**Kick-off: remote-control dancing toy robot**

A toy brand wants a two-legged robot for children from five up, to be sold under its own name and built for it under contract. Volume is 200,000 a year. The ex-works cost aim is 9 euros, without cells and remote.

**What it does.** It drives forward and backward, turns, spins on the spot and dances to its own music and speech. When it dances, the legs must visibly step, and arms and head must swing at least 12° each way with them. The child can also set how far each arm stands out, over at least 40°, and the arm stays there. Speed on a level table, with fresh cells, is at least 100 mm/s.

**What it must work with**
- The brand's existing hand remote sends infrared at 38 kHz. Commands must arrive from in front, from behind and from above.
- Power is 4.5 V from three AA cells (IEC LR6). Average draw when dancing is 2.3 W, and one set lasts 3 hours.
- The shelf carton gives the robot, arms down, 250 mm of height, 185 mm of width and 100 mm of depth.

**Limits**
- Mass with cells is under 500 g, so that a child can carry it in one hand.
- Anything a child can grasp withstands a pull of 70 N, a press of 110 N and a twist of 0.34 N m.
- The cells can be reached only with a tool, and the fastener must not get lost.
- It is used indoors, on tables and smooth floors.
- It is glossy, with lit eyes and a lit chest. No housing seam may run down the face or the chest.

Processes, suppliers and layout are open. Please come back with a layout and a list of what needs testing on first samples.

---

**Two motors for everything that moves**

Driving, turning and spinning need two drives that reverse independently. Legs, arms and head must move as well, which could mean five more small motors. At 9 euros I can't pay for them. One motor with ratchet wheels under shuffling feet would be cheaper still, but ratchets can't reverse, so the robot couldn't back up or spin. I put one reversible gearmotor in each foot and let the feet move the rest. If the left foot rolls ahead of the right, the legs scissor, and a passive linkage carries that to arms and head.

The motor is a common 130-size brushed type, 6,800 rpm free. Lying ahead of the gears, its 25 mm would land where the toe rollers have to be. Upright, it uses the empty shin, and a crown gear turns the drive through the right angle. The train is 8:24, 9:36 and 9:36, so 3 × 4 × 4 = 48:1. At 110 rpm under load, a 24 mm wheel gives π × 24 × 110 / 60 = 138 mm/s.

Stall torque of 1.47 mN m through 48:1 at 65% is 46 mN m at the wheels, or 5.1 N on the last gear's 9 mm pitch radius. On a 2.4 mm face at module 0.5 that is 5.1 / (2.4 × 0.5 × 0.3) = 14 MPa, which moulded acetal and nylon carry. The tyres slip earlier. With 400 g on two feet, the drive wheels of each foot carry about 1.1 N, which at a friction of 0.8 gives 11 mN m. Each mesh pairs acetal with PA6, because like on like wears faster.

**Steps without falling over**

A leg hinged only at the hip would tip the foot. I hinge the ankle too and add a steel link 8 mm ahead of the leg's axes. Leg and link are both about 55.5 mm between centres, so foot and torso stay parallel. A 0.34 N m twist on the foot puts 0.34 / 0.008 = 43 N into the link, or 50 N at full step. The link is stamped from 1.5 mm strip.

Each leg swings 8° each way. A lever on its hub reaches into the torso, and a rocker of 24 mm radius, keyed to the neck, joins both levers 44.5 mm above the hips. One leg therefore goes back as the other goes forward, and the head turns asin(44.5 × tan 8° / 24) = 15°. The same fork holds the peg of the shoulder's crank, 16.9 mm below the shoulder axis, which swings the arm 15° as well. If both feet are pushed the same way with 35 N each, each ball of the rocker takes 35 × 55.5 / 44.5 = 44 N. I make the levers of glass-filled PA6 for that.

The hips decide the strength of the whole toy. A child pulling an ankle sideways with 70 N makes 70 × 55.5 = 3,890 N mm. A moulded hub of 7.2 mm, even solid, would see 106 MPa, and ABS yields near 45. So one 4 mm steel pin runs through both hips. It sees 3,890 / 6.28 = 620 MPa, which rules out soft wire but suits hard-drawn spring wire. At 3 mm it would be near 1,470 MPa. A second pin of 3 mm carries both links.

Play in all these joints would let the torso wobble, so a coil spring in each leg leans it against its link: 0.057 N/mm, pressed from 24 to 14.8 mm, so 0.52 N at 35.7 mm above the ankle, or 19 N mm. It must stay soft, since it also tips the foot off its drive wheels. With the foot back it reaches 29 N mm, worth 0.57 N over the 50.6 mm between roller and drive axle.

**Arms that stay where the child puts them**

The arm's two tongues straddle a blade on the shoulder's shaft, with a wave washer of 15 N over them. Two rubbing faces at 4 mm radius and a friction of 0.25 give 30 mN m. An arm of about 20 g at 40 mm needs 8. A detent would hold too, but only in steps, and its teeth wear.

**Shells and seams**

At this volume the shells are injection moulded in ABS, which takes a gloss straight from a polished cavity. Walls are 2 mm in head and torso and 1.6 mm in the limbs, and the outer faces are drafted along the pull. Head and torso are parted front from back, so the seams run down the sides and leave face and chest clean. Legs and feet are parted left from right, because their hinges and the rollers' axle lie crosswise and each half can hold one end. That puts a seam down each shin, which the memo allows. The windows are clear ABS, tinted blue.

**Power, light and wires**

The cells lie side by side in the back, behind a door with two tabs and one screw, which a nylon washer keeps in the door. While the motors start, the current reaches about 1.1 A. A cheap slide switch is rated 0.5 A, so it only operates a transistor that carries the load. One infrared receiver looks ahead through the chest window, and a second looks up through a lens in the crown.

Two wires go to each foot through a tube in the hip, 7 mm behind the pin, and a clip above the motor keeps their solder joints from bending. Five go through the hollow neck.

**Putting it together**

Feet, legs, shoulders and head are built as units. The chest lies on its face and serves as the nest. The shoulders go in first. The legs, already on their two pins, slide their forks onto the shoulder pegs and swing down into open saddles. The head goes in 4.8 mm high, so that the rocker clears the forks, and is pushed down. The leads are plugged in, and the back closes everything with six screws. The joints of the linkage and the gears are greased on the way; the arms' friction hinges stay dry. For service, the same six screws open the torso, once the cells are out: two of them lie beneath.

**Against the memo**

- Carton: met with the legs side by side: 220 mm high, about 164 wide with arms down, 88 deep over the shoes, in 250 × 185 × 100. In full step the feet span about 104 mm, so the legs must be set level for packing.
- Mass under 500 g: to be weighed. I estimate 400 g, and it may reach 450.
- Speed: met by calculation, 138 mm/s with fresh cells against 100.
- Tables and smooth floors: to be tested; the gear cases clear them by only 1.1 mm.
- Forward, backward, turn and spin: two reversible drives provide them; to be tested along with the steps.
- Arm and head swing: 15° each way by geometry, but only if the legs step fully; to be tested.
- Arm setting: met, 48° against 40°. Holding after wear is to be tested.
- Commands from all sides: to be tested.
- 2.3 W and 3 hours: to be tested. It takes 0.51 A × 3 h = 1.5 Ah from each cell. An alkaline AA gives little more at that current, so the lowest voltage at which the robot still dances must be worked out, and the draw cut if need be.
- Pull, press and twist: to be tested. Pulled at the tyres' underside, 77 mm down, the hip pin sees 860 MPa, so its wire must be grade SM, 1,530 MPa tensile; the plastic round it needs samples.
- Cells behind a tool, screw captive: met, by one screw whose 5 mm washer can't pass its 2.5 mm hole.
- No seam down face or chest: met on the chest, whose front is one piece. The edges of a black strip over the crown run about 14 mm down the forehead; if the brand counts them as a seam, the strip must end higher. That is still to be asked.
- Lit eyes and chest: met, with a lamp behind each eye and one behind the chest window.
- Music and speech: a voice chip and a 27 mm speaker provide them; sound to be judged on samples.
- 9 euros: not costed; parts, tools and labour must be priced before release. Two motors, one passive linkage, plain bearings and a small switch serve it.

The weakest point is the stepping itself. The legs swing only if the linkage gives way before the whole robot yaws. I estimate 7 mN m of drag per hip, so 0.13 N at a foot, against about 0.47 N for yawing. The leg springs add up to 0.18 N in full step; the torso's weight must still be reckoned in. Dry joints could turn the steps into a waggle, so grease is part of the function. The second is the leg spring: on a hard stop it gives, and the torso may nod by about 1°. A stiffer spring would take more weight off the drive wheels, so if the brand objects, the links' play must shrink; that stays open.

design.py (build123d, millimetres) builds the pieces and their assembly, and ends with product, the parts list, where each made piece names the folder of its shop programs. Its other words: bodies: what moves as one, the first standing still; joins: how the copies of a body hold; joints: a tree, each at 0 in the pose drawn; stops: copies that meet at the end of a range; loops: pins that close a linkage; couples: gears, screws, belts and cables; rolls: how it runs on the floor; springs: their two ends; cables: drawn only; order: each copy with the way it comes from, and how far; show: about six seconds of the product at work; along: threaded on before the wire is fixed; yearly: how many are made in a year; spec: the ratings, loads, sizes and flows of such a product; drives: what moves each axis. Part 1 of 3:

FILE: design.py
"""Remote-control dancing toy robot: a gearmotor in each foot makes the steps, and the legs swing the arms and the head."""

import math
from bisect import bisect
from functools import cache
from itertools import accumulate

from build123d import *


FRONT, BACK = -1, 1  # halves parted across y
INNER, OUTER = -1, 1  # halves parted across x, on the robot's left (+x)
WALL, LIMB_WALL = 2.0, 1.6
PLAY = 0.2  # across a moulded running fit
SAG = 0.04  # the bores of hips, ankles and links lie so far off their pins that weight and leg springs leave the robot upright

# Axes
LEG_X, HIP_Z, ANKLE_Z = 36.5, 77, 21.5
SHOULDER_X, SHOULDER_Z, HEAD_Z = 49, 124.5, 178.5
HIP_SWING, ARM_SWING, NECK_SWING = 8, 15, 15  # each way
SPREAD, SPREAD_RANGE = 50, 48

# Tapping screws: clearance hole, pilot, well for the head, boss and seat
BIG = dict(d=2.6, length=8, clear=2.9, pilot=2.1, well=5.6, boss=5.5, seat=2)  # in head and torso
SMALL = dict(d=2.2, length=6.5, clear=2.5, pilot=1.75, well=4.7, boss=4.6, seat=1.6)
SPIGOT = 1.0  # how far a boss enters its mate
LIP, LIP_WALL, REBATE_WALL = 1.0, 1.05, 0.95  # along the seams of head and torso

# Head, about its centre. Rows: x, radius up and down, depth, fullness
BARREL = [(0, 36.2, 37, 2.35), (10, 35.7, 36.6, 2.35), (20, 34, 34.8, 2.3), (28, 31.4, 32, 2.2), (37.6, 27.6, 27.8, 2.05)]
BROW = [(0, 37, 38.3, 2.35), (7, 36.6, 38, 2.35), (14, 35.2, 37.4, 2.3), (22, 32.4, 35.2, 2.25), (31, 28.2, 31.6, 2.15)]
BROW_RISE = 3.2
BROW_LINE = [(21.5, 11, 13), (27, 31, 10), (27, 48)]
HEAD_END_X, HEAD_END_R, HEAD_END_EDGE = 49.2, 26.6, 4
HEAD_RING_X, HEAD_RING_R = (36.6, 39.4), 27.5
CHIN_Z = -35.2
CROWN_LINE = [(13.8, 25.8, 11), (13.8, 48)]
CROWN_LENS_LINE = [(0, -19), (4.5, -17.2), (8, -11.5), (9.8, -3), (9.2, 5), (5.5, 10), (0, 11.5)]
EYE_X, EYE_Z, EYE_D = 21, -5, 18.6
EYE_SEAT_Y, EYE_FLANGE_D, EYE_RIM, EYE_DOME_R, EYE_TILT, EYE_CLOCK, EYE_BEADS = -26.5, 21.6, 7.4, 16, 17, 21, 20
NOSE = [(0, -21.3, 0.6), (4.2, -17.5, 0.6)]
EAR_D, EAR_X, EAR_BOSS_D, EAR_BOSS_X, EAR_FLANGE_D = 36.5, 52.5, 20.5, 54.2, 41
EAR_BEADS, EAR_BEAD_R = 36, 15.2
EAR_FLANGE_X = (45.4, 46.9)
HEAD_SCREWS = [(x, z) for x in (-29, 29) for z in (-18.5, 18.5)]

# Torso. Rows: z, half width, depth in front, depth behind, fullness
TORSO = [(55.8, 3.5, 4, 4, 2), (57, 10.3, 11.5, 11, 2.1), (60, 18, 19.5, 18, 2.3), (64.5, 24.2, 24.5, 22, 2.5), (71, 30, 27.8, 25, 2.7),
         (80, 34.5, 30, 27, 2.8), (91, 37.2, 31, 28, 2.8), (100, 37, 31.3, 28.3, 2.8), (110, 39, 31.3, 28.3, 2.8), (120, 38.7, 30.2, 28, 2.8),
         (129, 36.6, 27.6, 26, 2.8), (136, 32.8, 23.3, 22.5, 2.7), (140, 28.3, 19.6, 19, 2.5), (142.5, 23, 17, 17, 2.2), (144, 18, 13, 13, 2)]
TORSO_TOP, NOTCH_X, NOTCH_Z = 142.9, 27.5, 89.5
RELIEF, RECESS = 0.9, 0.7
COLLAR = [(8, 128.6, 20), (16, 132.2, 1.2), (12.6, 137.3, 1.5), (23, 142, 0.5), (23, 148)]
SIDE_PLATE = [(28, 148), (27.2, 141, 3), (22.6, 134, 2.5), (33.2, 127.6, 11), (34.4, 109.5, 3), (46, 104), (46, 148)]
WAIST = [(11, 89.8, 25), (24, 99, 20), (46, 103)]  # lower edge of the breastplate
WAIST_GROOVE = 1.9
BELT = [(46, 91.4), (25, 91.4, 6), (11, 85.4, 25)]
BELLY_LINE = [(13, 62, 25), (27, 72.3, 2), (46, 72.3)]
BADGE = [(8.3, 73.6, 1.5), (13.6, 78.3, 1.5), (13.6, 83.6, 1.2), (8, 82.6, 8)]
HIP_STUD, COLLAR_STUDS = (20, 76.9, 4.2), [(16.6, 136.6, 2.2), (18.8, 132.7, 2.2)]
CHEST_LINE = [(0, 93), (7.5, 93.6), (14, 96.2), (19, 100.7), (23, 105.8), (27.3, 109.3), (30.1, 112.2), (30.7, 116.5), (29.6, 122.3), (26.5, 127),
              (21.6, 128.7), (17, 127), (13.7, 122.6), (10.8, 117.4), (6.3, 113.7), (0, 112.6)]
CHEST_BEADS, BEAD_D = 58, 2.2
PACK = [(13, 62.5, 5), (25.8, 70.5, 4), (25.8, 130.5, 4), (14, 139, 4)]  # raised back that holds the cells
PACK_Y = 30

# Shoulder and arm, about the arm's hinge, with the arm hanging
BALL_R, BALL_FLAT_X = 11.3, -8.9
HOOD = [(-20, -10, 11, 0, 9.8), (-10, -10.5, 16.6, 0.5, 12), (-2, -11.5, 18.8, 1, 13.1), (6, -12, 19.5, 1.5, 13.5), (15, -12, 19.3, 1.5, 13.5)]  # x, z0, z1, z of the widest, depth
HOOD_LINE = [(-8.7, -0.4), (-2, -2.3, 12), (6.6, -7, 3), (10.8, 6, 25), (11.4, 24), (-18, 24), (-15.8, 13.8, 4), (-11.6, 7.3, 15)]
HOOD_RIM = [(-10, 1.5), (-1.6, -0.7, 12), (5.6, -4.7, 2), (9.1, 6.2, 24), (9.7, 26), (16, 26), (16, -12), (-10, -12)]
HOOD_STUDS = [(-7.2, 3, 2.3), (-2.4, 1.6, 2.3), (2.7, -0.5, 2.3)]
ARM = [(-33.2, 8.6, 29, 9.3), (-31.5, 6.6, 30.6, 10.6), (-28.6, 5, 30.9, 11.1), (-27.2, 4.3, 32, 12), (-22, 2.4, 31.9, 12.5), (-13, 1.3, 30.3, 12.3),
       (-5, 1.5, 27, 11.2), (1.5, 3, 21, 8.6), (5, 5, 15, 5.6), (6.3, 8, 12, 2.4)]  # z, x0, x1, depth
HAND = [(-58, 17.5, 21.5, 2.5), (-57, 14, 24, 6), (-54.5, 11, 26.6, 8.4), (-50.5, 7.2, 28.3, 9.6), (-46, 4.6, 29.2, 10.2), (-41.5, 4.2, 29.2, 10),
        (-37, 7, 28.4, 9), (-34, 9.8, 26.6, 7.8), (-28, 11.5, 25, 6.8)]
SOCKET_R = 12.3
WEDGE = [(10.8, -23.6, 0.8), (29.6, -22.8, 1.2), (27.6, -15.6, 1.2), (10.8, -21.6, 0.8)]
HAND_PAD = [(20.6, -52.2, 1.2), (34, -56.5), (34, -39), (24.4, -37.2, 1.2)]
THUMB = ((7.2, 0, -43), (1.3, 0, -50.7), 3.1, 1.3)  # root, tip and their radii
FINGER = ((17.5, 3.4, -54.8), (9.3, 3.4, -60.2), 2.7, 1.3)
KNUCKLES, KNUCKLES_Y = [(11.3, -50, 1.8), (11.3, -55, 1.8), (21.8, -59.6, 1.8), (25, -55, 1.8), (20, -50, 1.8)], 6.8
ARM_SCREWS = [(16, -22), (18.5, -45)]

# Leg and foot, about the floor under the ankle. Rows: z, half depth, then width and fullness inside and outside
LEG = [(4, 24.2, 24.4, 2.3, 24.4, 2.3), (15, 24.4, 25.7, 2.3, 25.7, 2.3), (23, 24, 25.1, 2.3, 25.1, 2.3), (31, 22.8, 23.3, 2.3, 23.3, 2.3), (38, 21.2, 20.7, 2.3, 20.9, 2.3),
       (45, 19, 17.6, 2.4, 17.8, 2.3), (50.3, 17.2, 14.6, 2.8, 14.7, 2.3), (52.5, 16.9, 14.3, 3, 14.9, 2.3), (57.5, 16, 14.2, 3.2, 14.8, 2.3), (60.5, 15.3, 11.4, 3.5, 14.2, 2.3),
       (63.3, 14.5, 8.8, 4.2, 12.8, 2.3), (65, 14.2, 8.2, 5, 11.8, 2.3), (68, 14.3, 8.2, 5, 12.5, 2.3), (73, 14.1, 8.2, 5, 13, 2.3), (78, 12.4, 8.2, 5, 12.3, 2.3),
       (82, 10, 8.2, 5, 10.4, 2.3), (85, 6, 7.6, 4, 6.4, 2.2), (86.3, 2, 4.5, 3, 2.4, 2)]
SKIRT = [(-40, 33), (-21.5, 32, 2), (-14.5, 19.5, 25), (-7, 8, 7), (7, 8, 7), (13.8, 21.5, 25), (20.3, 35.5, 2), (40, 36.5)]
ARCH = [(23.6, 3), (21.8, 20.5, 14), (13, 30.4, 14), (0, 31.1)]  # the inner edge of the skirt, seen from the front
CUFF = [(-40, 43), (-18.3, 42.4, 3), (-10.3, 31, 16), (-9, 15, 12), (-3, 2)]
THIGH_PAD, THIGH_PAD_RISE = [(10.2, 52, 2), (9.2, 62.6, 2.5)], 0.8
SHIN_GROOVES = [[(-9.9, 40.8), (-10.6, 41.8), (-15, 39.3), (-14.3, 38.3)], [(-7.2, 36.6), (-7.6, 37.7), (-12.6, 36), (-12.1, 34.9)]]
DISC_D, DISC_X, DISC_T, DISC_TILT = 15, 24.5, 2.8, 6
DISC_STEM, DISC_STEM_L, DISC_KEY, TRUNNION_D = 4, 3, 1.2, 4  # the stem's flat lies DISC_KEY off its axis
HIP_SCREW_Y, SCOOP_D, SCOOP_X = -9, 8.2, 1.5
SHIN_SCREWS = [(-16.7, 37.8), (16.7, 40.3)]
SHOE = [(0.6, -42, 38, 17.6), (3, -44.8, 41, 20.4), (6, -45.6, 41.8, 21.1), (11, -45, 41.6, 20.8), (16, -43, 40.2, 19.8), (21, -38.5, 37.5, 18.1),
        (25, -32, 34, 15.8), (27.3, -24, 28.5, 11.5), (28.4, -14, 20, 6), (28.7, -6, 10, 2.5)]  # z, toe, heel, half width
SOLE_Z, WELT_RISE = 2, 0.5
WELT = [(-52, 12), (-34, 13, 30), (-18, 16.5, 30), (48, 16.5), (48, -2), (-52, -2)]
INSTEP_R, INSTEP_X = 19.2, 17.6
FOOT_SCREWS = [(-40.3, 6), (38, 6.6)]
HEEL_SKID, HEEL_SKID_X = [(35, 2.7), (36.4, 1.5, 1), (39.1, 1.5, 1), (39.8, 2.7)], 4  # it meets the floor when a start or a slope tips the robot back

# Gear train of a foot: 8:24, 9:36 and 9:36, all
MODULE, SHIFT, BACKLASH = 0.5, 0.35, 0.08  # the backlash comes off the wheels' teeth alone
PINION_ADDENDUM, WHEEL_ADDENDUM = 0.98, 1.1  # modules
MOTOR_TEETH, CROWN_TEETH, PINION_TEETH, WHEEL_TEETH = 8, 24, 9, 36
CENTRES = MODULE * (PINION_TEETH + WHEEL_TEETH) / 2 + 0.05
SHAFT_D, GEAR_BORE, GEAR_SHAFT_L, PRESS = 2, 2.12, 12, 0.06
WHEEL_D, RIM_D, WHEEL_X, WHEEL_W = 24, 20, 7.3, 5
AXLE_Y, AXLE_Z, AXLE_L = 2 * CENTRES, WHEEL_D / 2, 24
GEAR_ROOM_R, GEAR_ROOM_X, CASE_X, CASE_WALL, HUB_X = 9.7, 4.8, 6.3, 1.1, 3.9
CROWN_R, CROWN_BACK, IDLER_X, OUTPUT_X = (5.9, 7.1), 3.8, (1.8, 3.8), 1.2
MOTOR_D, MOTOR_FLATS, MOTOR_L, MOTOR_NOSE, MOTOR_Z = 20, 15, 25, 6, 25  # 130 frame
MOTOR_TAG_Y, PINION_Z, PINION_L, CRADLE_TOP = 7, 16, 5, 35
BRIDGE_Y, CLIP_X, CLIP_GAP, CLIP_TOP = (-3.6, -2.1), 5.4, 1.7, 54.7  # over the motor: the leg spring's seat, and beside it the clip for the leads
CASE_SCREWS = [(-11.8, 7.5), (13.7, 25)]
ROLLER_D, ROLLER_Y, ROLLER_X, ROLLER_AXLE_L = 10, -28, (2.4, 11.2), 30

HIP_PIN_D, HIP_PIN_L, PIN_D, PIN_L = 4, 88, 3, 72  # one pin for the hips, one for the links
PIN_CHAMFER, PIN_POINT = 0.3, 0.8
LINK_Y, LINK_DROP = -8, 8  # the link's pins, from the hip and from the ankle
LINK_X, LINK_TOP_X, LINK_T, LINK_W, LINK_KNEE_W, LINK_JOG, LINK_PEG_D = 9.3, 2.6, 1.5, 3.6, 7.4, (54.5, 61), 4
LINK_BEND_R, LINK_PLAY, RIG_HOLE, RIG_D = 1.5, 0.1, (-4.2, 65), 1.6  # a rigging pin through leg and link holds the upper eye in line until the cross pin is in
LINK_BOSS_D, LINK_BOSS_X = 3.8, LINK_TOP_X + LINK_T + PLAY  # round the rigging hole: it keeps the link's upper eye in its place on the cross pin
PEG_SHOULDER_X, LINK_PEG_X, ANKLE_PEG_X = 9.1, 14.5, 12.5
LEG_SPRING = dict(wire=0.3, d=5, coils=12, free=24)  # 0.057 N/mm
LEG_SPRING_Z, LEG_SPRING_SEAT_Y = 57.2, 12.7
HUB_D, HUB_PLAY, WIRE_Y, WIRE_TUBE_D, WIRE_BORE = 7.2, 0.1, 7, 6, 3.6
LEVER_X, LEVER_TOP, LEVER_W, FORK_W, LEVER_SEAT_X = (22.2, 25.2), 47, 14.6, 9.4, 23.5
PEG_D, PEG_END_X, CRANK_R, CRANK_X = 4, 20, 16.9, (26.3, 28.7)
ROCKER_R, ROCKER_Z, ROCKER_HUB_D, ROCKER_HUB_H = 24, 121.5, 13.5, 6
SHOULDER_SHAFT_D, SHOULDER_FLANGE_D, SHOULDER_FLANGE_X, BLADE, EYE_R, PIVOT_D = 10, 13.4, (31, 32.6), 3, 5.8, 6
TONGUE_W, TONGUE_Y, TONGUE_ANGLE, TONGUE_RIB, WASHER_GAP = 8, (3.1, 6.1), -35, (2.5, 3.8), 0.6
NECK_D, NECK_KEY_D, NECK_FLATS, NECK_FLANGE_D, NECK_FLANGE_Z, NECK_PLATE, NECK_PLATE_Z = 14, 10, 8.6, 20, (138.7, 140.6), (10, 9), (146.7, 149.5)
NECK_SHELF_Z, NECK_COLLAR_D, NECK_BORE = (129.6, 131), 17, 5.6
NECK_LUG_R, NECK_LUG_Y, NECK_STOP, NECK_STOP_X = 13, (1.4, 5), NECK_SWING + 1, (10.2, 11.6)
SADDLE_X, SADDLE_T, SADDLE_CHEEK_X, SADDLE_LIP, PIN_PAD_X = 17.5, 1.4, 21, 3, (22.8, 26)
HEAD_LIFT, LEGS_TILT = 4.8, 33  # the head is laid in so far above its place, and the legs so steeply
TORSO_SCREWS = [(x * s, z, y) for x, z, y in ((7.4, 86, -12), (31, 98, 1.5), (26, 135, 1.5)) for s in (-1, 1)]  # x, z, and y where the bosses meet
HEAD_BOSS_Y = -12

CELL_D, CELL_L, CELL_PITCH, CELL_Y = 14.3, 50.3, 14.7, 20.6  # IEC LR6 (AA)
STRIP, SPRING_D, SPRING_L, CONTACT_W, TAG_W, TAG_L = 0.4, 5.5, 4.1, 11, 3.4, 5.8
PIP_D, PIP_H, BARB, BARB_Y = 3.6, 0.4, 0.3, 2.5
BAY_X, BAY_FLOOR_Y, BAY_Z0, BAY_WALL = 22.4, 13.2, 73.5, 2.1
BAY_Z1 = BAY_Z0 + 2 * STRIP + PIP_H + CELL_L + SPRING_L
DOOR_T, DOOR_LAP, DOOR_SCREW_Z, DOOR_TAB_W = 1.7, 1.4, 132.8, 4
DOOR_SEAT_Y, DOOR_CUP_D, NICK_W, KEEPER_T = 28.1, 7, 10, 0.5
SWITCH_Z, SWITCH_Y, SWITCH_EARS, SWITCH_THROW, KNOB = 68, 22, 7.5, 3, 3  # SS-12F15
SPEAKER_D, SPEAKER_Z, SPEAKER_RIM, SPEAKER_RIB_X, GRILLE_X = 27, 61.3, 2.2, 9, (-4.5, 0, 4.5)
BOARD_T, BOARD_HOLE, LEAD_HOLE, LEAD_PITCH, WIRE_PITCH = 1.6, 2.5, 0.9, 2.54, 3.6
MAIN_Y, MAIN_Z = -15.4, 104  # underside of the main board, at the chest lamp
MAIN_LINE = [(-25, -12, 2), (25, -12, 2), (25, 19.5, 2), (-25, 19.5, 2)]
MAIN_HOLES = [(-21, -8), (21, -8), (0, 15.5)]
JST = {"XH": dict(pitch=2.5, end=2.45, sides=(2.35, 3.4), high=7, mated=9.8, hole=1),
       "PH": dict(pitch=2, end=1.95, sides=(1.7, 2.8), high=6, mated=8, hole=0.75),
       "ZH": dict(pitch=1.5, end=1.5, sides=(1.3, 2.2), high=4.5, mated=5.6, hole=0.73)}  # the maker's sizes of the sockets, about their pins
SOCKETS = {"supply": ("XH", 3, (-11.5, -8.9), 0), "speaker": ("ZH", 2, (-14.6, 6.6), 0), "right motor": ("PH", 2, (-18.7, -1.5), 90),
           "left motor": ("PH", 2, (18.7, -1.5), -90), "head": ("PH", 5, (0, 7), 0)}  # series, poles, middle of the row, and its way
CHEST_RECEIVER = (13.8, -1.5)  # the middle of its leads
FACE_Y = -17.4  # underside of the head board
FACE_LINE = [(26, -14, 2), (26, 1, 2), (10.5, 1, 2), (10.5, 24.5, 2)]
FACE_HOLES, FACE_PADS, RECEIVER_Z = [(0, -10), (0, 12)], (0, 4, 5), 20.5


# ---------------------------------------------------------------- shapes that moulded pieces are built from

def spot(axis, u, v, w):
    """The point at w along the axis, and at u and v on the other two in alphabetical order."""
    return Vector(*{"x": (w, u, v), "y": (u, w, v), "z": (u, v, w)}[axis])


def both(half):
    """A line on the right of the middle, and its mirror image: a closed outline."""
    return [*half, *[(-u, *rest) for u, *rest in reversed(half) if u]]


def flipped(points):
    return [(-u, *rest) for u, *rest in points]


def box(u0, u1, v0, v1, r=0):
    return [(u0, v0, r), (u1, v0, r), (u1, v1, r), (u0, v1, r)]


def outline_edges(points, axis, w, grow=0.0, smooth=False):
    """Lines and arcs through points (u, v, corner radius), grown all round; smooth: a spline through them."""
    corners = [Vector(p[0], p[1]) for p in points]
    hand = math.copysign(1, sum(a.cross(b).Z for a, b in zip(corners, corners[1:] + corners[:1])))
    ends = []
    for k, corner in enumerate(corners):
        come, go = (corner - corners[k - 1]).normalized(), (corners[(k + 1) % len(corners)] - corner).normalized()
        turn = math.atan2(come.cross(go).Z, come.dot(go))
        out = Vector(come.Y + go.Y, -come.X - go.X).normalized() * hand
        corner += out * (grow if smooth else grow / math.cos(turn / 2))
        bulge = math.copysign(1, turn) * hand
        radius = points[k][2] if len(points[k]) > 2 else 0
        if radius:
            radius = max(radius + grow * bulge, 0.1)
            reach = radius * abs(math.tan(turn / 2))
            ends.append([corner - come * reach, corner - out * bulge * radius * (1 / math.cos(turn / 2) - 1), corner + go * reach])
        else:
            ends.append([corner])
    ends = [[spot(axis, p.X, p.Y, w) for p in end] for end in ends]
    if smooth:
        return [Edge.make_spline([end[0] for end in ends], periodic=True, parameters=[0, *accumulate((a - b).length for a, b in zip(corners, corners[1:] + corners[:1]))])]
    edges = []
    for end, following in zip(ends, ends[1:] + ends[:1]):
        edges += [Edge.make_three_point_arc(*end)] if len(end) == 3 else []
        edges.append(Edge.make_line(end[-1], following[0]))
    return edges


def outline(points, axis, w, grow=0.0, smooth=False):
    return Wire(outline_edges(points, axis, w, grow, smooth))


def prism(points, axis, root, tip, draft=0.7, at=None, grow=0.0, smooth=False):
    """The outline drawn from root to tip, narrowing by the draft; it has its size at the tip, or at 'at'."""
    slope = math.tan(math.radians(draft)) * math.copysign(1, tip - root)
    if not draft:
        return Solid.extrude(Face(outline(points, axis, root, grow, smooth)), spot(axis, 0, 0, tip - root))
    return Solid.make_loft([outline(points, axis, w, grow + slope * ((tip if at is None else at) - w), smooth) for w in (root, tip)], ruled=True)


def post(centre, d, axis, root, tip, draft=0.7, at=None):
    """A round boss or pin from root to tip, narrowing by the draft; d across at the tip, or at 'at'."""
    slope = math.tan(math.radians(draft)) * math.copysign(1, tip - root)
    base = Plane(spot(axis, *centre, root), x_dir=spot(axis, 0.6, 0.8, 0), z_dir=spot(axis, 0, 0, tip - root))
    radii = [d / 2 + slope * ((tip if at is None else at) - w) for w in (root, tip)]
    return Solid.make_cone(*radii, abs(tip - root), base) if draft else Solid.make_cylinder(d / 2, abs(tip - root), base)


def waisted(centre, d, axis, start, middle, end):
    """A bore that two pins form, one from each half of the mould: d across where they meet."""
    return post(centre, d, axis, start, middle, 0.6) + post(centre, d, axis, end, middle, 0.6)


def turned(profile, axis, centre=(0, 0), seam=(0.6, 0.8)):
    """A profile of points (radius, place along the axis, corner radius) turned about the axis."""
    way = spot(axis, 0, 0, 1)
    across = spot(axis, *seam, 0)
    plane = Plane(spot(axis, *centre, 0), x_dir=across, z_dir=across.cross(way))
    return Solid.revolve(plane * Face(outline(profile, "z", 0)), 360, Axis(plane.origin, way))


def beyond(axis, w, side):
    """All that lies on one side of a plane across the axis."""
    return prism(box(-300, 300, -300, 300), axis, w, w + 300 * side, 0)


def claw(root, tip, root_r, tip_r):
    """A tapering finger with a round tip."""
    way = Vector(tip) - Vector(root)
    profile = [(0, -root_r / 2), (root_r * 0.7, -root_r / 2), (root_r * 1.05, way.length * 0.3, 3), (tip_r * 0.9, way.length + tip_r, tip_r * 0.85), (0, way.length + tip_r)]
    return Plane(root, x_dir=way.cross(Vector(0.3, 1, 0)), z_dir=way) * turned(profile, "z")


def section(place, row, past, lean):
    """Half of a section: from u0 over its widest line to u1, each quarter a superellipse. It starts 'past' behind the parting."""
    s, u0, u1, apex, high, n0, n1 = row
    high, fine = high + past, []
    for k in range(241):
        t = k * math.pi / 240
        half, n = (u0 - apex, n0) if k <= 120 else (u1 - apex, n1)
        rise = math.sin(t) ** (2 / n) if 0 < k < 240 else 0
        fine.append(place(s, apex + (half - math.copysign(min(lean * high, 0.5 * abs(half)), half) * rise) * abs(math.cos(t)) ** (2 / n), high * rise - past))
    run = [0, *accumulate((b - a).length for a, b in zip(fine, fine[1:]))]
    marks = [(bisect(run, length := run[-1] * k / 12) - 1, length) for k in range(1, 12)]
    points = [fine[0], *(fine[i] + (fine[i + 1] - fine[i]) * ((length - run[i]) / (run[i + 1] - run[i])) for i, length in marks), fine[-1]]
    ways = [place(0, lean, way).normalized() * (run[-1] / 12) for way in (1, -1)]
    return Wire([Edge.make_spline(points, ways, parameters=list(range(13)), scale=False), Edge.make_line(fine[-1], fine[0])])


def faired(rows, wall, count):
    """Rows at even steps on curves through the given ones, set in by the wall (out, if it is negative)."""
    gap = lambda a, b: math.hypot(b[0] - a[0], max(abs(b[i] - a[i]) for i in (1, 2, 4)))
    steps = [gap(a, b) for a, b in zip(rows, rows[1:])]
    rates = [[(v - u) / h for u, v in zip(a, b)] for a, b, h in zip(rows, rows[1:], steps)]
    slopes = [rates[0], *([2 * p * q / (p + q) if p * q > 0 else 0 for p, q in zip(a, b)] for a, b in zip(rates, rates[1:])), rates[-1]]
    fine = []
    for k, h in enumerate(steps):
        for t in (i / round(h * 6) for i in range(round(h * 6))):
            fine.append([(1 + 2 * t) * (1 - t) ** 2 * a + t * (1 - t) ** 2 * h * p + t * t * (3 - 2 * t) * b + t * t * (t - 1) * h * q for a, b, p, q in zip(rows[k], rows[k + 1], slopes[k], slopes[k + 1])])
    fine.append(list(rows[-1]))
    if wall:
        stations, pick, inset = [r[0] for r in fine], min if wall > 0 else max, []
        for r in fine:
            near = [(q, math.copysign(math.sqrt(abs(wall**2 - (q[0] - r[0]) ** 2)), wall)) for q in fine[bisect(stations, r[0] - abs(wall)):bisect(stations, r[0] + abs(wall))]]
            u0, u1, high = -pick(-q[1] - w for q, w in near), pick(q[2] - w for q, w in near), pick(q[4] - w for q, w in near)
            if stations[0] + wall <= r[0] <= stations[-1] - wall and u1 - u0 > 3 and high > 1.2:
                inset.append([r[0], u0, u1, min(max(r[3], u0 + 1.4), u1 - 1.4), high, *r[5:]])
        fine = inset
    run = [0, *accumulate(gap(a, b) for a, b in zip(fine, fine[1:]))]
    marks = [(min(bisect(run, length := run[-1] * k / (count - 1)), len(run) - 1) - 1, length) for k in range(count)]
    return [[a + (b - a) * (length - run[i]) / (run[i + 1] - run[i]) for a, b in zip(fine[i], fine[i + 1])] for i, length in marks]


def form(rows, along, pull, side, wall=0.0, count=20, past=1.3, draft=1.5):
    """One half of a sculpted body, lofted through rows (station, u0, u1, u of the widest line, height, fullness toward u0 and u1).
    It reaches a little past its parting plane, where the piece is cut off last."""
    across = ({"x", "y", "z"} - {along, pull}).pop()
    place = lambda s, u, w: spot(along, 0, 0, s) + spot(across, 0, 0, u) + spot(pull, 0, 0, w * side)
    return Solid.make_loft([section(place, row, past + 0.15 * wall, math.tan(math.radians(draft))) for row in faired(rows, wall, count)])


def on_skin(body, axis, side, u, v):
    """Where a line along the axis leaves the body on that side, and the normal there; None if it passes by."""
    hits = body.find_intersection_points(Axis(spot(axis, u, v, 0), spot(axis, 0, 0, 1)))
    return max(hits, key=lambda hit: hit[0].dot(spot(axis, 0, 0, side)), default=None)


def field(points, axis, side, low, high, bevel, step=1.6):
    """The outline drawn through a half shell, with a flank that slopes from the body 'low' to the body 'high'.
    With a positive bevel it is wider below, and bounds a raised panel; with a negative one it bounds a sunk one."""
    way, rings = spot(axis, 0, 0, side), []
    counts = [max(round(edge.length / step), 2) for edge in outline_edges(points, axis, 0)]
    for body, grow, lift, end in ((low, bevel / 2, -0.2, -8), (high, -bevel / 2, 0.2, 48)):
        flat, draped = [], []
        for edge, count in zip(outline_edges(points, axis, 0, grow), counts):
            marks = [edge.position_at(k / count) for k in range(count + 1)]
            hits = [on_skin(body, axis, side, p.dot(spot(axis, 1, 0, 0)), p.dot(spot(axis, 0, 1, 0))) for p in marks]
            heights = [hit[0].dot(way) + lift / max(abs(hit[1].dot(way)), 0.3) if hit else lift - 2 for hit in hits]
            flat.append(Edge.make_spline([p + way * end for p in marks], parameters=list(range(count + 1))))
            draped.append(Edge.make_spline([p + way * h for p, h in zip(marks, heights)], parameters=list(range(count + 1))))
        rings += [Wire(flat), Wire(draped)] if end < 0 else [Wire(draped), Wire(flat)]
    return Solid.make_loft(rings, ruled=True)


def dome(point, normal, d, rise):
    """A low round stud on a surface."""
    radius = (d * d / 4 + rise * rise) / (2 * rise)
    return Solid.make_sphere(radius, Plane(point + normal * (rise - radius), z_dir=normal), angle1=math.degrees(math.asin(max(1 - (rise + 0.45) / radius, 0))))


def stud(body, side, u, v, d, rise):
    return dome(*on_skin(body, "y", side, u, v), d, rise)


# ---------------------------------------------------------------- outer bodies; with a wall, the rooms inside them

def end_to_end(rows):
    return [*flipped(reversed(rows[1:])), *rows]


@cache
def brow(side, wall):
    return form([(x, BROW_RISE - r, BROW_RISE + r, BROW_RISE, depth, n, n) for x, r, depth, n in end_to_end(BROW)], "x", "y", side, wall, 11, past=1.7)


@cache
def crown_dome(wall):
    """The top of the brow in one face, for the pieces that lie across the head's seam."""
    return Pos(0, 0, BROW_RISE) * form([(x, -depth + 0.3, depth - 0.3, 0, r, n, n) for x, r, depth, n in end_to_end(BROW)], "x", "z", 1, wall, 11, past=0.05 - 0.15 * wall, draft=0)


@cache
def head_form(side, wall):
    rows = [*BARREL[:-1], (BARREL[-1][0] + wall, BARREL[-1][1] - 0.4 * wall, BARREL[-1][2] - 0.4 * wall, BARREL[-1][3])]
    barrel = form([(x, -r, r, 0, depth, n, n) for x, r, depth, n in end_to_end(rows)], "x", "y", side, wall, 13)
    cap = [(HEAD_END_R + 0.1, HEAD_RING_X[1] + 0.5), (HEAD_END_R - 0.2, HEAD_END_X - 0.5, HEAD_END_EDGE), (0, HEAD_END_X + 1.6)]
    ring = [(0, 30), (HEAD_RING_R + 0.9, 30), (HEAD_RING_R + 0.9, HEAD_RING_X[0]), (HEAD_RING_R, HEAD_RING_X[1], 0.8)]
    if wall:
        ring, cap = [(0, 30), (HEAD_END_R + 0.4 - wall, 30)], [(HEAD_END_R - 0.2 - wall, HEAD_END_X - 0.42 - wall, HEAD_END_EDGE - wall), (0, HEAD_END_X + 1.6 - wall)]
    end = turned([*ring, *cap], "x", seam=(-side, 0))
    bound = prism(both(BROW_LINE), "y", -3 * side, 45 * side, at=30 * side, grow=-0.4 - 0.8 * wall) if wall else field(both(BROW_LINE), "y", side, barrel, brow(side, 0), 1.8)
    chin = prism(box(-80, 80, CHIN_Z + wall, 80), "y", -4 * side, 50 * side, 1, at=0)
    return barrel.fuse(end, mirror_x(end), brow(side, wall) & bound) & chin


def mirror_x(shape):
    return shape.mirror(Plane.YZ)


@cache
def torso_loft(side, wall):
    return form([(z, -half, half, 0, front if side == FRONT else back, n, n) for z, half, front, back, n in TORSO], "z", "y", side, wall, 30)


def torso_limits(side, wall):
    """The flat on top and the two notches in which the legs hang."""
    return prism(both([(NOTCH_X, 40), (NOTCH_X, NOTCH_Z, 0), (60, NOTCH_Z), (60, TORSO_TOP)]), "y", -4 * side, 40 * side, 0.8, at=0, grow=-wall)


def pack(wall):
    top = PACK_Y - wall
    sections = [outline(both(PACK), "y", y, grow - wall) for y, grow in ((6 + wall, 0.5), (top - 1.2, 0), (top, -1.2))]
    return Solid.make_loft(sections, ruled=True)


@cache
def torso_form(side, wall):
    body = torso_loft(side, wall) + pack(wall) if side == BACK else torso_loft(side, wall)
    return body & torso_limits(side, wall)


@cache
def torso_skin(side):
    """The torso with its armour: side plates, belt and badge stand proud; collar and the bowl under the belly lie back."""
    plain, proud = torso_loft(side, 0), torso_loft(side, -RELIEF)
    belt = both([*reversed(BELT), *reversed([(u, v - WAIST_GROOVE, *r) for u, v, *r in WAIST])])
    plate = field(SIDE_PLATE, "y", side, plain, proud, 1.3)
    panels, body = [plate & proud, mirror_x(plate) & proud, field(belt, "y", side, plain, proud, 1.3) & proud], plain
    if side == FRONT:
        panels.append(field(both(BADGE), "y", side, plain, torso_loft(side, -1.4), 2) & torso_loft(side, -1.4))
        for line in (both(COLLAR), both([*BELLY_LINE, (46, 50)])):
            body -= field(line, "y", side, torso_loft(side, RECESS), plain, -1.0) - torso_loft(side, RECESS)
    body = body.fuse(*panels)
    return (body + pack(0) if side == BACK else body) & torso_limits(side, 0)


@cache
def hood(side, wall):
    return form([(x, z0, z1, widest, depth, 3, 2.8) for x, z0, z1, widest, depth in HOOD], "x", "y", side, wall, 8, past=0.6)


def ball(side, wall):
    return Solid.make_sphere(BALL_R - wall, Plane.YZ.rotated((90 + 90 * side, 0, 0)))


def outboard_of(x, side):
    return prism(box(x, 30, -30, 30), "y", 20 * side, -20 * side, 1, at=0)


@cache
def hood_reach(side, grow=0.0):
    return prism(HOOD_LINE, "y", -3 * side, 16 * side, 1, at=8 * side, grow=grow)


@cache
def shoulder_skin(side):
    """A ball under a hood that is open at both ends; under the hood the ball goes on as a drum."""
    rim = hood(side, -0.5) & prism(HOOD_RIM, "y", -4 * side, 17 * side, 1, at=8 * side)
    drum = post((0, 0), 2 * BALL_R + 0.3, "y", 16 * side, -3 * side, at=0) & outboard_of(BALL_FLAT_X, side)
    return (((hood(side, 0) + rim) & hood_reach(side)) - (hood(side, 1.5) - drum)) + (ball(side, 0) & outboard_of(BALL_FLAT_X + 0.1, side))


@cache
def arm_loft(rows, side, wall):
    return form([(z, x0, x1, (x0 + x1) / 2, depth, 2.3, 2.3) for z, x0, x1, depth in rows], "z", "y", side, wall, 26 if rows == tuple(ARM) else 18, past=0.6 if rows == tuple(ARM) else 0.9)


@cache
def arm_form(side, wall):
    forearm = arm_loft(tuple(ARM), side, wall) & prism(box(-10, 50, ARM[0][0] + 0.05 + wall, 20), "y", -3 * side, 16 * side, 1.5, at=0)
    return (forearm + arm_loft(tuple(HAND), side, wall)) - post((0, 0), 2 * (SOCKET_R + wall), "y", 16 * side, -3 * side, 1, at=0)


@cache
def arm_skin(side):
    (x0, y, z0), (x1, _, z1), *radii = FINGER
    pads = []
    for line, rows, rise in ((WEDGE, tuple(ARM), 0.45), (HAND_PAD, tuple(HAND), 0.9)):
        pads.append(field(line, "y", side, arm_loft(rows, side, 0), arm_loft(rows, side, -rise), rise + 0.4, 1) & arm_loft(rows, side, -rise))
    knuckles = prism(KNUCKLES, "y", -1.1 * side, KNUCKLES_Y * side, 0.6)
    knuckles = knuckles.fillet(1.5, knuckles.faces().sort_by(Axis.Y)[-1 if side == BACK else 0].edges())
    return arm_form(side, 0).fuse(*pads, knuckles, claw(*THUMB), claw((x0, y * side, z0), (x1, y * side, z1), *radii))


@cache
def leg_form(side, wall):
    rows = [(z, -depth, depth, 0, *(sizes[:2] if side == INNER else sizes[2:])) for z, depth, *sizes in LEG]
    return form([(*row, row[-1]) for row in rows], "z", "x", side, wall, 44, past=0.6)


def disc_plane(side, x):
    """The flat under an ankle disc, leaning in with the shin."""
    tilt = math.radians(DISC_TILT)
    return Plane((x * side, 0, ANKLE_Z), x_dir=(0, 1, 0), z_dir=(side * math.cos(tilt), 0, math.sin(tilt)))


@cache
def leg_skin(side):
    cuffs = [field([*line, (line[0][0], 2)], "x", side, leg_form(side, 0), leg_form(side, -0.7), 1.2) & leg_form(side, -0.7) for line in (CUFF, flipped(CUFF))]
    bulge = post((HIP_SCREW_Y, HIP_Z), SCOOP_D - 0.4, "x", -1.5 * side, -8 if side == INNER else SCOOP_X + 1)
    pads = [field(both(THIGH_PAD), "x", side, leg_form(side, 0), leg_form(side, -THIGH_PAD_RISE), 1.2, 1) & leg_form(side, -THIGH_PAD_RISE)] if side == OUTER else []
    return leg_form(side, 0).fuse(*cuffs, *pads, bulge)


def toe_arch():
    return prism(both(ARCH), "y", -40, 0, 0)


def above_skirt(side):
    return prism([*SKIRT, (40, 100), (-40, 100)], "x", -3 * side, 30 * side, 1, at=15 * side) - toe_arch()


@cache
def shoe(side, wall):
    return form([(z, toe, heel, 0, half, 3.1, 4) for z, toe, heel, half in SHOE], "z", "x", side, wall, 22, past=0.6)


@cache
def foot_form(side, wall):
    radius, reach = INSTEP_R - wall, INSTEP_X - wall
    instep = turned([(0, -2 * side), (radius + 0.1, -2 * side), (radius - 0.4, 9 * side, 18 - wall), (radius - 5, reach * side, 3.5 - wall), (0, (reach + 0.4) * side)], "x", (0, ANKLE_Z), seam=(0, -1))
    return (shoe(side, wall) + (instep & beyond("z", 20, 1))) & above_sole(side, wall)


def above_sole(side, wall):
    return prism(box(-80, 80, SOLE_Z + wall, 80), "x", -4 * side, 30 * side, 1, at=0)


@cache
def foot_skin(side):
    welt = shoe(side, -WELT_RISE) & field(WELT, "x", side, shoe(side, 0), shoe(side, -WELT_RISE), 1.0, 2.5)
    return foot_form(side, 0) + (welt & above_sole(side, 0.7))


# ---------------------------------------------------------------- screwed joints between two halves

def pilot_boss(at, screw, axis, side, meet, root):
    """The boss that takes the thread: from its root on that side to the face where it meets its mate, and into that by the spigot."""
    return post(at, screw["boss"], axis, root, meet - SPIGOT * side, 0.6)


def pilot_hole(at, screw, axis, side, meet, depth):
    mouth = meet - SPIGOT * side
    return post(at, screw["pilot"], axis, mouth - 0.5 * side, mouth + depth * side, 0.6, at=mouth + 2 * side)


def well_boss(at, screw, axis, side, meet, root):
    return post(at, screw["well"] + 2.5, axis, root, meet, 0.6)


def well(at, screw, axis, side, meet, root):
    """The well for the head, the hole for the shank and the counterbore for the mate's spigot."""
    seat = meet + (SPIGOT + screw["seat"]) * side
    return [post(at, screw["well"], axis, root, seat, 0.6), post(at, screw["clear"], axis, seat + 0.5 * side, meet, 0),
            post(at, screw["boss"] + 0.15, axis, meet - 0.5 * side, meet + SPIGOT * side, 1)]


def screw_place(at, screw, axis, side, meet):
    """Where a screw lies that is driven from that side."""
    return facing(spot(axis, *at, meet + (SPIGOT + screw["seat"]) * side), axis, side)


def facing(point, axis, side):
    """A place whose z points along the axis, to that side."""
    return Plane(point, x_dir=spot(axis, 1, 0, 0), z_dir=spot(axis, 0, 0, side)).location


def half_shell(skin, room, axis, side):
    return (skin & beyond(axis, 0, side)) - room


def lipped_shell(skin, body, side):
    """Half of the head or torso: the front has a lip for the rebate in the back."""
    if side == FRONT:
        return ((skin & beyond("y", 0, side)) + (body(side, LIP_WALL) & beyond("y", LIP, side))) - body(side, WALL)
    return half_shell(skin, body(side, WALL), "y", side)


def rebate(body):
    return (body(BACK, REBATE_WALL) & beyond("y", LIP + 0.2, FRONT)) - body(BACK, WALL + 0.15)


def within(features, body, axis, side):
    """Bosses, ribs and holes, ended at or inside the wall; behind the parting they stand free."""
    room = body + beyond(axis, 0, -side)
    return [feature & room for feature in features]


def mirrored(piece):
    with BuildPart() as part:
        add(piece)
        mirror(about=Plane.YZ, mode=Mode.REPLACE)
    return part.part


def lens(body, line, axis, side, rise, wall, near, far):
    """A hollow lens that fills a window from inside, with a flange behind the wall."""
    bound = lambda grow, way=1: prism(line, axis, *(near * side, far * side)[::way], 0.8, at=(near + far) / 2 * side, grow=grow, smooth=True)
    plug = body(-rise) & bound(-0.15)
    plug = plug.fillet(0.9, plug.faces().sort_by(Axis((0, 0, 0), spot(axis, 0, 0, side)))[-1].edges())
    return (plug + (body(wall + 0.03) & bound(1.2))) - (body(1.5 - rise) & bound(-1.5)) - body(wall + 1.3)


def lens_window(line, axis, side, near, far):
    return prism(line, axis, near * side, far * side, 0.8, at=(near + far) / 2 * side, smooth=True)


# ---------------------------------------------------------------- head

CROWN_SPAN, CHEST_SPAN = (26, 46), (14, 38)
CROWN_EDGE = CROWN_LINE[0][0] - 0.1
CROWN_TAB, CROWN_FIN_X = (17, 9), (14.4, 15.7)  # reach and half length of the tabs under the head's shells
CROWN_RIB_X, CROWN_FOOT_Z = (11.5, 12.7), 31.8  # ribs and tabs end in one plane, which lies on the head's fins
EYES = [(-EYE_X, EYE_Z), (EYE_X, EYE_Z)]


def crown_gap(grow=0.0):
    return prism(both(CROWN_LINE), "y", -50, 50, 0, grow=grow)


def head_ribs(side):
    """The pocket for the neck's plate, the ribs behind the ears' flanges, and the fins under the crown's tabs."""
    (half, depth), (z0, z1) = NECK_PLATE, (z - HEAD_Z for z in NECK_PLATE_Z)
    ribs = [prism(box(-half - 1.5, half + 1.5, CHIN_Z - 2, z1 + 1.5), "y", 26 * side, 0) - prism(box(-half - 0.05, half + 0.05, z0 - 0.05, z1 + 0.05), "y", -side, 27 * side, at=depth * side)]
    x, (fin_x0, fin_x1) = EAR_FLANGE_X[0] - 0.15, CROWN_FIN_X
    fin_top = CROWN_FOOT_Z - 0.1
    for hand in (-1, 1):
        ribs.append(prism(box(hand * fin_x0, hand * fin_x1, fin_top - 7, fin_top), "y", 33 * side, 0, 0.6, at=CROWN_TAB[1] * side))
        ribs += [prism(box(hand * (x - 1.4), hand * x, z * 17, z * 30), "y", 22 * side, 0, 0.6, at=10 * side) for z in (-1, 1)]
    return ribs


def head_notches():
    """Openings across the seam, for the neck and the ears."""
    ears = [post((0, 0), EAR_D + 0.3, "x", hand * (EAR_FLANGE_X[1] - 0.6), hand * 56, 0) for hand in (-1, 1)]
    return [post((0, 0), NECK_D + PLAY, "z", CHIN_Z - 3, CHIN_Z + 9, 0), *ears]


@cache
def make_head_front():
    skin, board_y = head_form(FRONT, 0), FACE_Y - BOARD_T
    with BuildPart() as part:
        add(lipped_shell(skin, head_form, FRONT))
        add(within([*head_ribs(FRONT),
                    *[pilot_boss(at, BIG, "y", FRONT, HEAD_BOSS_Y, -34) for at in HEAD_SCREWS],
                    *[post(at, SMALL["boss"], "y", -40, board_y) for at in FACE_HOLES],
                    *[post(at, EYE_FLANGE_D, "y", -40, EYE_SEAT_Y) for at in EYES]], head_form(FRONT, 1.4), "y", FRONT))
        add([crown_gap(), *head_notches(), *[post(at, EYE_D, "y", -20, -40, at=EYE_SEAT_Y - 4) for at in EYES]], mode=Mode.SUBTRACT)
        add(within([*[pilot_hole(at, BIG, "y", FRONT, HEAD_BOSS_Y, 18) for at in HEAD_SCREWS],
                    *[pilot_hole(at, SMALL, "y", FRONT, board_y - SPIGOT, 18) for at in FACE_HOLES]], head_form(FRONT, WALL), "y", FRONT), mode=Mode.SUBTRACT)
        add(field(both(NOSE), "y", FRONT, head_form(FRONT, 0.6), skin, -0.7, 1) - head_form(FRONT, 0.6), mode=Mode.SUBTRACT)
    return part.part


@cache
def make_head_back():
    with BuildPart() as part:
        add(lipped_shell(head_form(BACK, 0), head_form, BACK))
        add(within([*head_ribs(BACK), *[well_boss(at, BIG, "y", BACK, HEAD_BOSS_Y, 34) for at in HEAD_SCREWS]], head_form(BACK, 0.5), "y", BACK))
        add(rebate(head_form), mode=Mode.SUBTRACT)
        add([crown_gap(), *head_notches(), *[cut for at in HEAD_SCREWS for cut in well(at, BIG, "y", BACK, HEAD_BOSS_Y, 36)]], mode=Mode.SUBTRACT)
    return part.part


def crown_foot(hand, x0, x1, half=CROWN_TAB[1]):
    return prism(box(hand * x0, hand * x1, -half, half), "z", 44, CROWN_FOOT_Z, 0.6)


def make_crown_strip():
    with BuildPart() as part:
        add((crown_dome(-0.1) & crown_gap(-0.1)) - crown_dome(1.8))
        for hand in (-1, 1):
            tab = crown_foot(hand, CROWN_RIB_X[0] + 0.5, CROWN_TAB[0])
            add([crown_dome(1) & crown_foot(hand, *CROWN_RIB_X, 17), crown_dome(1.2) & tab & crown_gap(-0.15), crown_dome(WALL + 0.5) & tab])
        add(lens_window(both(CROWN_LENS_LINE), "z", 1, *CROWN_SPAN), mode=Mode.SUBTRACT)
    return part.part


def make_crown_lens():
    with BuildPart() as part:
        add(lens(crown_dome, both(CROWN_LENS_LINE), "z", 1, 1.5, 1.8, *CROWN_SPAN))
    return part.part


def eye_dome(wall):
    """The ball of an eye, leaning with the face."""
    lean = Vector(math.sin(math.radians(EYE_TILT)), 0, math.cos(math.radians(EYE_TILT)))
    centre = Vector(0, 0, EYE_RIM) - lean * math.sqrt(EYE_DOME_R**2 - (EYE_D / 2 + 0.3) ** 2)
    return Plane(centre, x_dir=-lean, z_dir=(0, 1, 0)) * Solid.make_sphere(EYE_DOME_R - wall), centre, lean


def make_eye_lens():
    globe, centre, lean = eye_dome(0)
    ring = Plane(centre, x_dir=(0, 1, 0), z_dir=lean)
    with BuildPart() as part:
        add(post((0, 0), EYE_D - 0.1, "z", -0.5, 14, at=4) & globe)
        add(post((0, 0), EYE_FLANGE_D, "z", -1.3, 0, 0))
        for k in range(EYE_BEADS):
            normal = (ring * Rot(0, 0, 360 * k / EYE_BEADS) * Rot(0, 28, 0)).z_axis.direction
            add(dome(centre + normal * EYE_DOME_R, normal, 1.8, 0.25))
        add(post((0, 0), EYE_D - 3, "z", -2, 14, at=4) & eye_dome(1.5)[0], mode=Mode.SUBTRACT)
    return part.part

def make_ear_disc():
    """About its own axis, z outward from the back of its flange."""
    flange, rim, boss = (x - EAR_FLANGE_X[0] for x in (EAR_FLANGE_X[1], EAR_X, EAR_BOSS_X))
    r, boss_r = EAR_D / 2, EAR_BOSS_D / 2
    with BuildPart() as part:
        with BuildSketch(Plane.XZ):
            add(Face(outline([(r - 1.5, 0), (EAR_FLANGE_D / 2, 0), (EAR_FLANGE_D / 2, flange), (r, flange), (r - 0.1, rim - 0.2, 1.2), (boss_r + 0.1, rim), (boss_r, boss - 0.2, 0.8),
                              (0, boss), (0, boss - 1.5), (boss_r - 1.5, boss - 1.7), (boss_r - 1.4, rim - 1.5), (r - 1.6, rim - 1.7, 0.4)], "z", 0)))
        revolve(axis=Axis.Z)
        with PolarLocations(EAR_BEAD_R, EAR_BEADS):
            add(dome(Vector(0, 0, rim - 0.13), Vector(0, 0, 1), BEAD_D, 0.3))
    return part.part


def make_neck():
    """About the neck's axis, z = 0 at the rocker's middle. Its collar rests on the torso's shelf. Its flange and lugs lie behind the seam,
    so that the head can be laid into the chest above its place and pushed down into the levers' forks."""
    level = lambda z: z - ROCKER_Z
    (f0, f1), (p0, p1), hub, shelf = map(level, NECK_FLANGE_Z), map(level, NECK_PLATE_Z), ROCKER_HUB_H / 2, level(NECK_SHELF_Z[1])
    r, flange_r, collar_r = NECK_D / 2, NECK_FLANGE_D / 2, NECK_COLLAR_D / 2
    with BuildPart() as part:
        add(turned([(0, hub), (r, hub), (r, shelf + 0.05), (collar_r, shelf + 0.1), (collar_r, shelf + 1.5), (r, shelf + 1.6), (r, p0 + 0.5), (0, p0 + 0.5)], "z", seam=(1, 0)))
        key = neck_key(0, -hub, hub + 0.5)
        add(key.chamfer(0.4, None, key.faces().sort_by(Axis.Z)[0].edges()))
        for side in (FRONT, BACK):
            add(prism(box(-NECK_PLATE[0], NECK_PLATE[0], p0, p1), "y", 0, NECK_PLATE[1] * side, 0.7, at=0))
        add(turned([(0, f0), (r, f0), (flange_r, f0 + 0.1), (flange_r, f1 - 0.1), (r, f1), (0, f1)], "z", seam=(1, 0)) & beyond("y", NECK_LUG_Y[0], BACK))
        add(prism(box(-NECK_LUG_R, NECK_LUG_R, f0 + 0.15, f1 - 0.15), "y", *NECK_LUG_Y, 0.7, at=NECK_LUG_Y[0]))
        add(turned([(0, -hub - 1), (NECK_BORE / 2, -hub - 1), (NECK_BORE / 2 + 0.08, hub + 1), (r - 2.2, hub + 3), (r - 1.9, p1 + 1), (0, p1 + 1)], "z"), mode=Mode.SUBTRACT)
    return part.part


def neck_key(grow, z0, z1):
    """The neck's lower end: round, with two flats."""
    return post((0, 0), NECK_KEY_D + grow, "z", z0, z1, 0) & prism(box(-8, 8, -(NECK_FLATS + grow) / 2, (NECK_FLATS + grow) / 2), "z", z0, z1, 0)


ROCKER_ARM, ROCKER_T = [(4.5, 4.4), (ROCKER_R - 3, 1.6), (ROCKER_R - 0.5, 1.1)], 2.8  # half widths along an arm, which bears 32 MPa with 35 N on each foot


def make_rocker():
    with BuildPart() as part:
        for side in (-1, 1):
            add(post((0, 0), ROCKER_HUB_D, "z", 0, side * ROCKER_HUB_H / 2, 1))
            add(prism(both([*[(x, -y) for x, y in ROCKER_ARM], *reversed(ROCKER_ARM)]), "z", 0, side * ROCKER_T / 2, 1))
        with Locations((-ROCKER_R, 0, 0), (ROCKER_R, 0, 0)):
            Sphere(PEG_D / 2)
        add(neck_key(-PRESS, -ROCKER_HUB_H, ROCKER_HUB_H), mode=Mode.SUBTRACT)
    return part.part


# ---------------------------------------------------------------- torso

LINK_Z = HIP_Z - LINK_DROP
HUB_WINDOW = (HIP_SCREW_Y - 3.1, WIRE_Y + 3.6, 4.6)  # front, rear, and half height at the seam
SHOULDER_BEARING = [(32.9, 8), (32.9, -8.4), (41, -8.4), (41, -7.1), (34.3, -7.1), (34.3, 8)]  # a rib behind the shaft's flange, tied to the wall
CELL_X, DOOR_TAB_X = [-CELL_PITCH, 0, CELL_PITCH], [-CELL_PITCH / 2, CELL_PITCH / 2]
CONTACT_Y = (CELL_Y - CONTACT_W / 2, CELL_Y + CONTACT_W / 2)
DOOR_LINE = both([(BAY_X + DOOR_LAP, BAY_Z0 - DOOR_LAP, 1.5), (BAY_X + DOOR_LAP, BAY_Z1 + DOOR_LAP, 1.5), (5.5, BAY_Z1 + DOOR_LAP, 1), (4.6, DOOR_SCREW_Z + 4.2, 3)])
BAY_RIM_Y = CONTACT_Y[1] + 0.05


def saddle(hand, reach):
    """A rib for both pins, with two cheeks between which the hip pin lies close to the lever."""
    x0, x1, r = hand * (SADDLE_X - SADDLE_T / 2), hand * (SADDLE_X + SADDLE_T / 2), HIP_PIN_D / 2 + 0.03
    rib = [(x0, LINK_Z - 4.6), (x1, LINK_Z - 4.6), (x1, HIP_Z - r - SADDLE_T), (hand * SADDLE_CHEEK_X, HIP_Z - r - SADDLE_T), (hand * SADDLE_CHEEK_X, HIP_Z - r), (x1, HIP_Z - r),
           (x1, HIP_Z + r), (hand * SADDLE_CHEEK_X, HIP_Z + r), (hand * SADDLE_CHEEK_X, HIP_Z + r + SADDLE_T), (x0, HIP_Z + r + SADDLE_T)]
    return prism(rib, "y", -30, reach, 0.5, at=0)


def torso_ribs(side):
    """The shelf for the neck, bearings for the shoulders, and the speaker's cradle."""
    root = 30 * side if side == FRONT else BAY_FLOOR_Y - 0.7
    ribs = [prism(box(-10, 10, *NECK_SHELF_Z), "y", root, 0, 0.6)]
    for hand in (-1, 1):
        ribs += [prism(box(hand * (SPEAKER_RIB_X - 0.55), hand * (SPEAKER_RIB_X + 0.55), 54, SPEAKER_Z + SPEAKER_RIM + 1.2), "y", 30 * side, 0, 0.6),
                 prism([(hand * x, SHOULDER_Z + z) for x, z in SHOULDER_BEARING], "y", 22 * side, 0, 0.6)]
    return ribs


def neck_stop(hand):
    (x0, x1), turn = NECK_STOP_X, math.radians(NECK_STOP)
    lug_y = lambda x: x * math.tan(turn) + NECK_LUG_Y[1] / math.cos(turn)
    return prism([(hand * x0, lug_y(x0)), (hand * x1, lug_y(x1)), (hand * (x1 + 0.2), 24), (hand * (x0 - 0.2), 24)], "z", NECK_FLANGE_Z[0] - 0.7, TORSO_TOP, 0)


def stop_slope(y, d):
    """How steeply the hub's window narrows from the seam, so that a boss of the hub, at y, meets its edge at the end of the swing."""
    along, below = abs(y) * math.cos(math.radians(HIP_SWING)), HUB_WINDOW[2] - abs(y) * math.sin(math.radians(HIP_SWING))
    return math.tan(math.atan2(below, along) - math.asin((d / 2 + 0.05) / math.hypot(along, below)))


def torso_notches():
    """Openings across the seam, for the neck, the shoulders' shafts and the legs' hubs; the edges of these last are the hips' stops."""
    front, rear, high = HUB_WINDOW
    edge = [(front, high + front * stop_slope(HIP_SCREW_Y, SMALL["boss"]), 2), (0, high, 0), (rear, high - rear * stop_slope(WIRE_Y, WIRE_TUBE_D), 2)]
    window = [(y, HIP_Z + way * z, r) for way in (1, -1) for y, z, r in edge[::way]]
    cuts = [post((0, 0), NECK_D + PLAY, "z", NECK_SHELF_Z[0] - 2, 150, 0)]
    for hand in (-1, 1):
        cuts += [post((0, SHOULDER_Z), SHOULDER_SHAFT_D + PLAY, "x", hand * 28.5, hand * 45, 0), prism(window, "x", hand * (NOTCH_X - 3.5), hand * 31, 0)]
    return cuts


def torso_openings(side):
    speaker_y = math.sqrt((SPEAKER_D / 2 + 0.15) ** 2 - (SPEAKER_RIB_X - 0.7) ** 2)
    seats = [prism(box(hand * (SPEAKER_RIB_X - 1), hand * (SPEAKER_RIB_X + 1), SPEAKER_Z - 0.05, SPEAKER_Z + SPEAKER_RIM + 0.05), "y", -side, speaker_y * side, 0.6) for hand in (-1, 1)]
    return [*torso_notches(), *seats]


def pin_notch():
    """The links' cross pin lies at its end, where two fingers of the back hold it. It opens along the arc on which the legs are swung in."""
    r, mouth = PIN_D / 2 + 0.03, SADDLE_LIP + 1
    return prism([(LINK_Y - r, LINK_Z - r + 0.25, r - 0.05), (0, LINK_Z - r - 1.5), (mouth, LINK_Z - r - 1.6), (mouth, LINK_Z + r + 0.5), (LINK_Y - r, LINK_Z + r - 0.08, r - 0.1)], "x", -33, 33, 0)


def hip_notch():
    """The hip pin lies wholly in the front, behind a flared mouth that two fingers of the back close."""
    r = HIP_PIN_D / 2 + 0.03
    half = [(-r, r, r - 0.1), (1, r + 0.04), (SADDLE_LIP + 0.5, r + 0.6)]
    return prism([(y, HIP_Z + way * z, *round_) for way in (1, -1) for y, z, *round_ in half[::way]], "x", -SADDLE_CHEEK_X - 1, SADDLE_CHEEK_X + 1, 0)


def grille():
    return [prism(box(x - 0.7, x + 0.7, 50, 60.7), "y", -1, 8, 3) for x in GRILLE_X]


@cache
def make_torso_front():
    board_y = MAIN_Y - BOARD_T
    board_bosses = [(x, MAIN_Z + z) for x, z in MAIN_HOLES]
    pads = [prism(box(hand * PIN_PAD_X[0], hand * PIN_PAD_X[1], 58, LINK_Z - 1), "y", -22, 0, 0.6) for hand in (-1, 1)]  # they take the links' pull from their pin
    x, z, _ = TORSO_SCREWS[-1]
    webs = [prism(box(hand * (x + 1.5), hand * (x + 10), z - 0.6, z + 0.6), "y", -22, 0, 0.6) for hand in (-1, 1)]  # they brace the bosses on which a pushed arm prises
    with BuildPart() as part:
        add(lipped_shell(torso_skin(FRONT), torso_form, FRONT))
        add([stud(torso_loft(FRONT, 0), FRONT, hand * x, z, d, 0.5) for x, z, d in (HIP_STUD, *COLLAR_STUDS) for hand in (-1, 1)])
        add(within([*torso_ribs(FRONT), *pads, *webs, *[saddle(hand, SADDLE_LIP) for hand in (-1, 1)], *[pilot_boss((x, z), BIG, "y", FRONT, y, -34) for x, z, y in TORSO_SCREWS],
                    *[post(at, SMALL["boss"], "y", -34, board_y) for at in board_bosses]], torso_form(FRONT, 1.4), "y", FRONT))
        add([*torso_openings(FRONT), lens_window(both(CHEST_LINE), "y", FRONT, *CHEST_SPAN), pin_notch(), hip_notch()], mode=Mode.SUBTRACT)
        add(within([*[pilot_hole((x, z), BIG, "y", FRONT, y, 23) for x, z, y in TORSO_SCREWS],
                    *[pilot_hole(at, SMALL, "y", FRONT, board_y - SPIGOT, 14) for at in board_bosses]], torso_form(FRONT, WALL), "y", FRONT), mode=Mode.SUBTRACT)
    return part.part


def contact_slots():
    """At each end of the bay, a slot for each contact and a window through which it meets its cells; slits for the two tags."""
    cuts = []
    for wall, way, spans in ((BAY_Z0, 1, ((0, 0), (1, 2))), (BAY_Z1, -1, ((0, 1), (2, 2)))):
        for first, last in spans:
            x0, x1 = CELL_X[first] - CONTACT_W / 2, CELL_X[last] + CONTACT_W / 2
            slot = prism(box(x0 - 1, x1 + 1, wall, wall + way * (STRIP + 0.02)), "y", PACK_Y, CONTACT_Y[0], 0.6)
            cuts += [slot & prism(box(x0 - 0.05, x1 + 0.05, wall - 2, wall + 2), "y", PACK_Y + 1, 0, 0),
                     prism(box(x0 + 1, x1 - 1, wall + way * 0.2, wall + way * 2.5), "y", PACK_Y, CONTACT_Y[0], 0.6)]
            if first == last:
                cuts.append(prism(box(CELL_X[first] - TAG_W / 2 - 0.2, CELL_X[first] + TAG_W / 2 + 0.2, wall, wall + way * 2), "y", CONTACT_Y[0] + 1, BAY_FLOOR_Y - 3, 0.6, at=CONTACT_Y[0]))
    return cuts


def cell_cradle(z):
    """A rib across the bay, with a bed for each cell."""
    rib = prism(box(-BAY_X - 0.5, BAY_X + 0.5, z - 0.6, z + 0.6), "y", BAY_FLOOR_Y - 0.5, CELL_Y - 3)
    return rib.cut(*[post((x, CELL_Y), CELL_D + 0.24, "z", z - 2, z + 2, 0) for x in CELL_X])
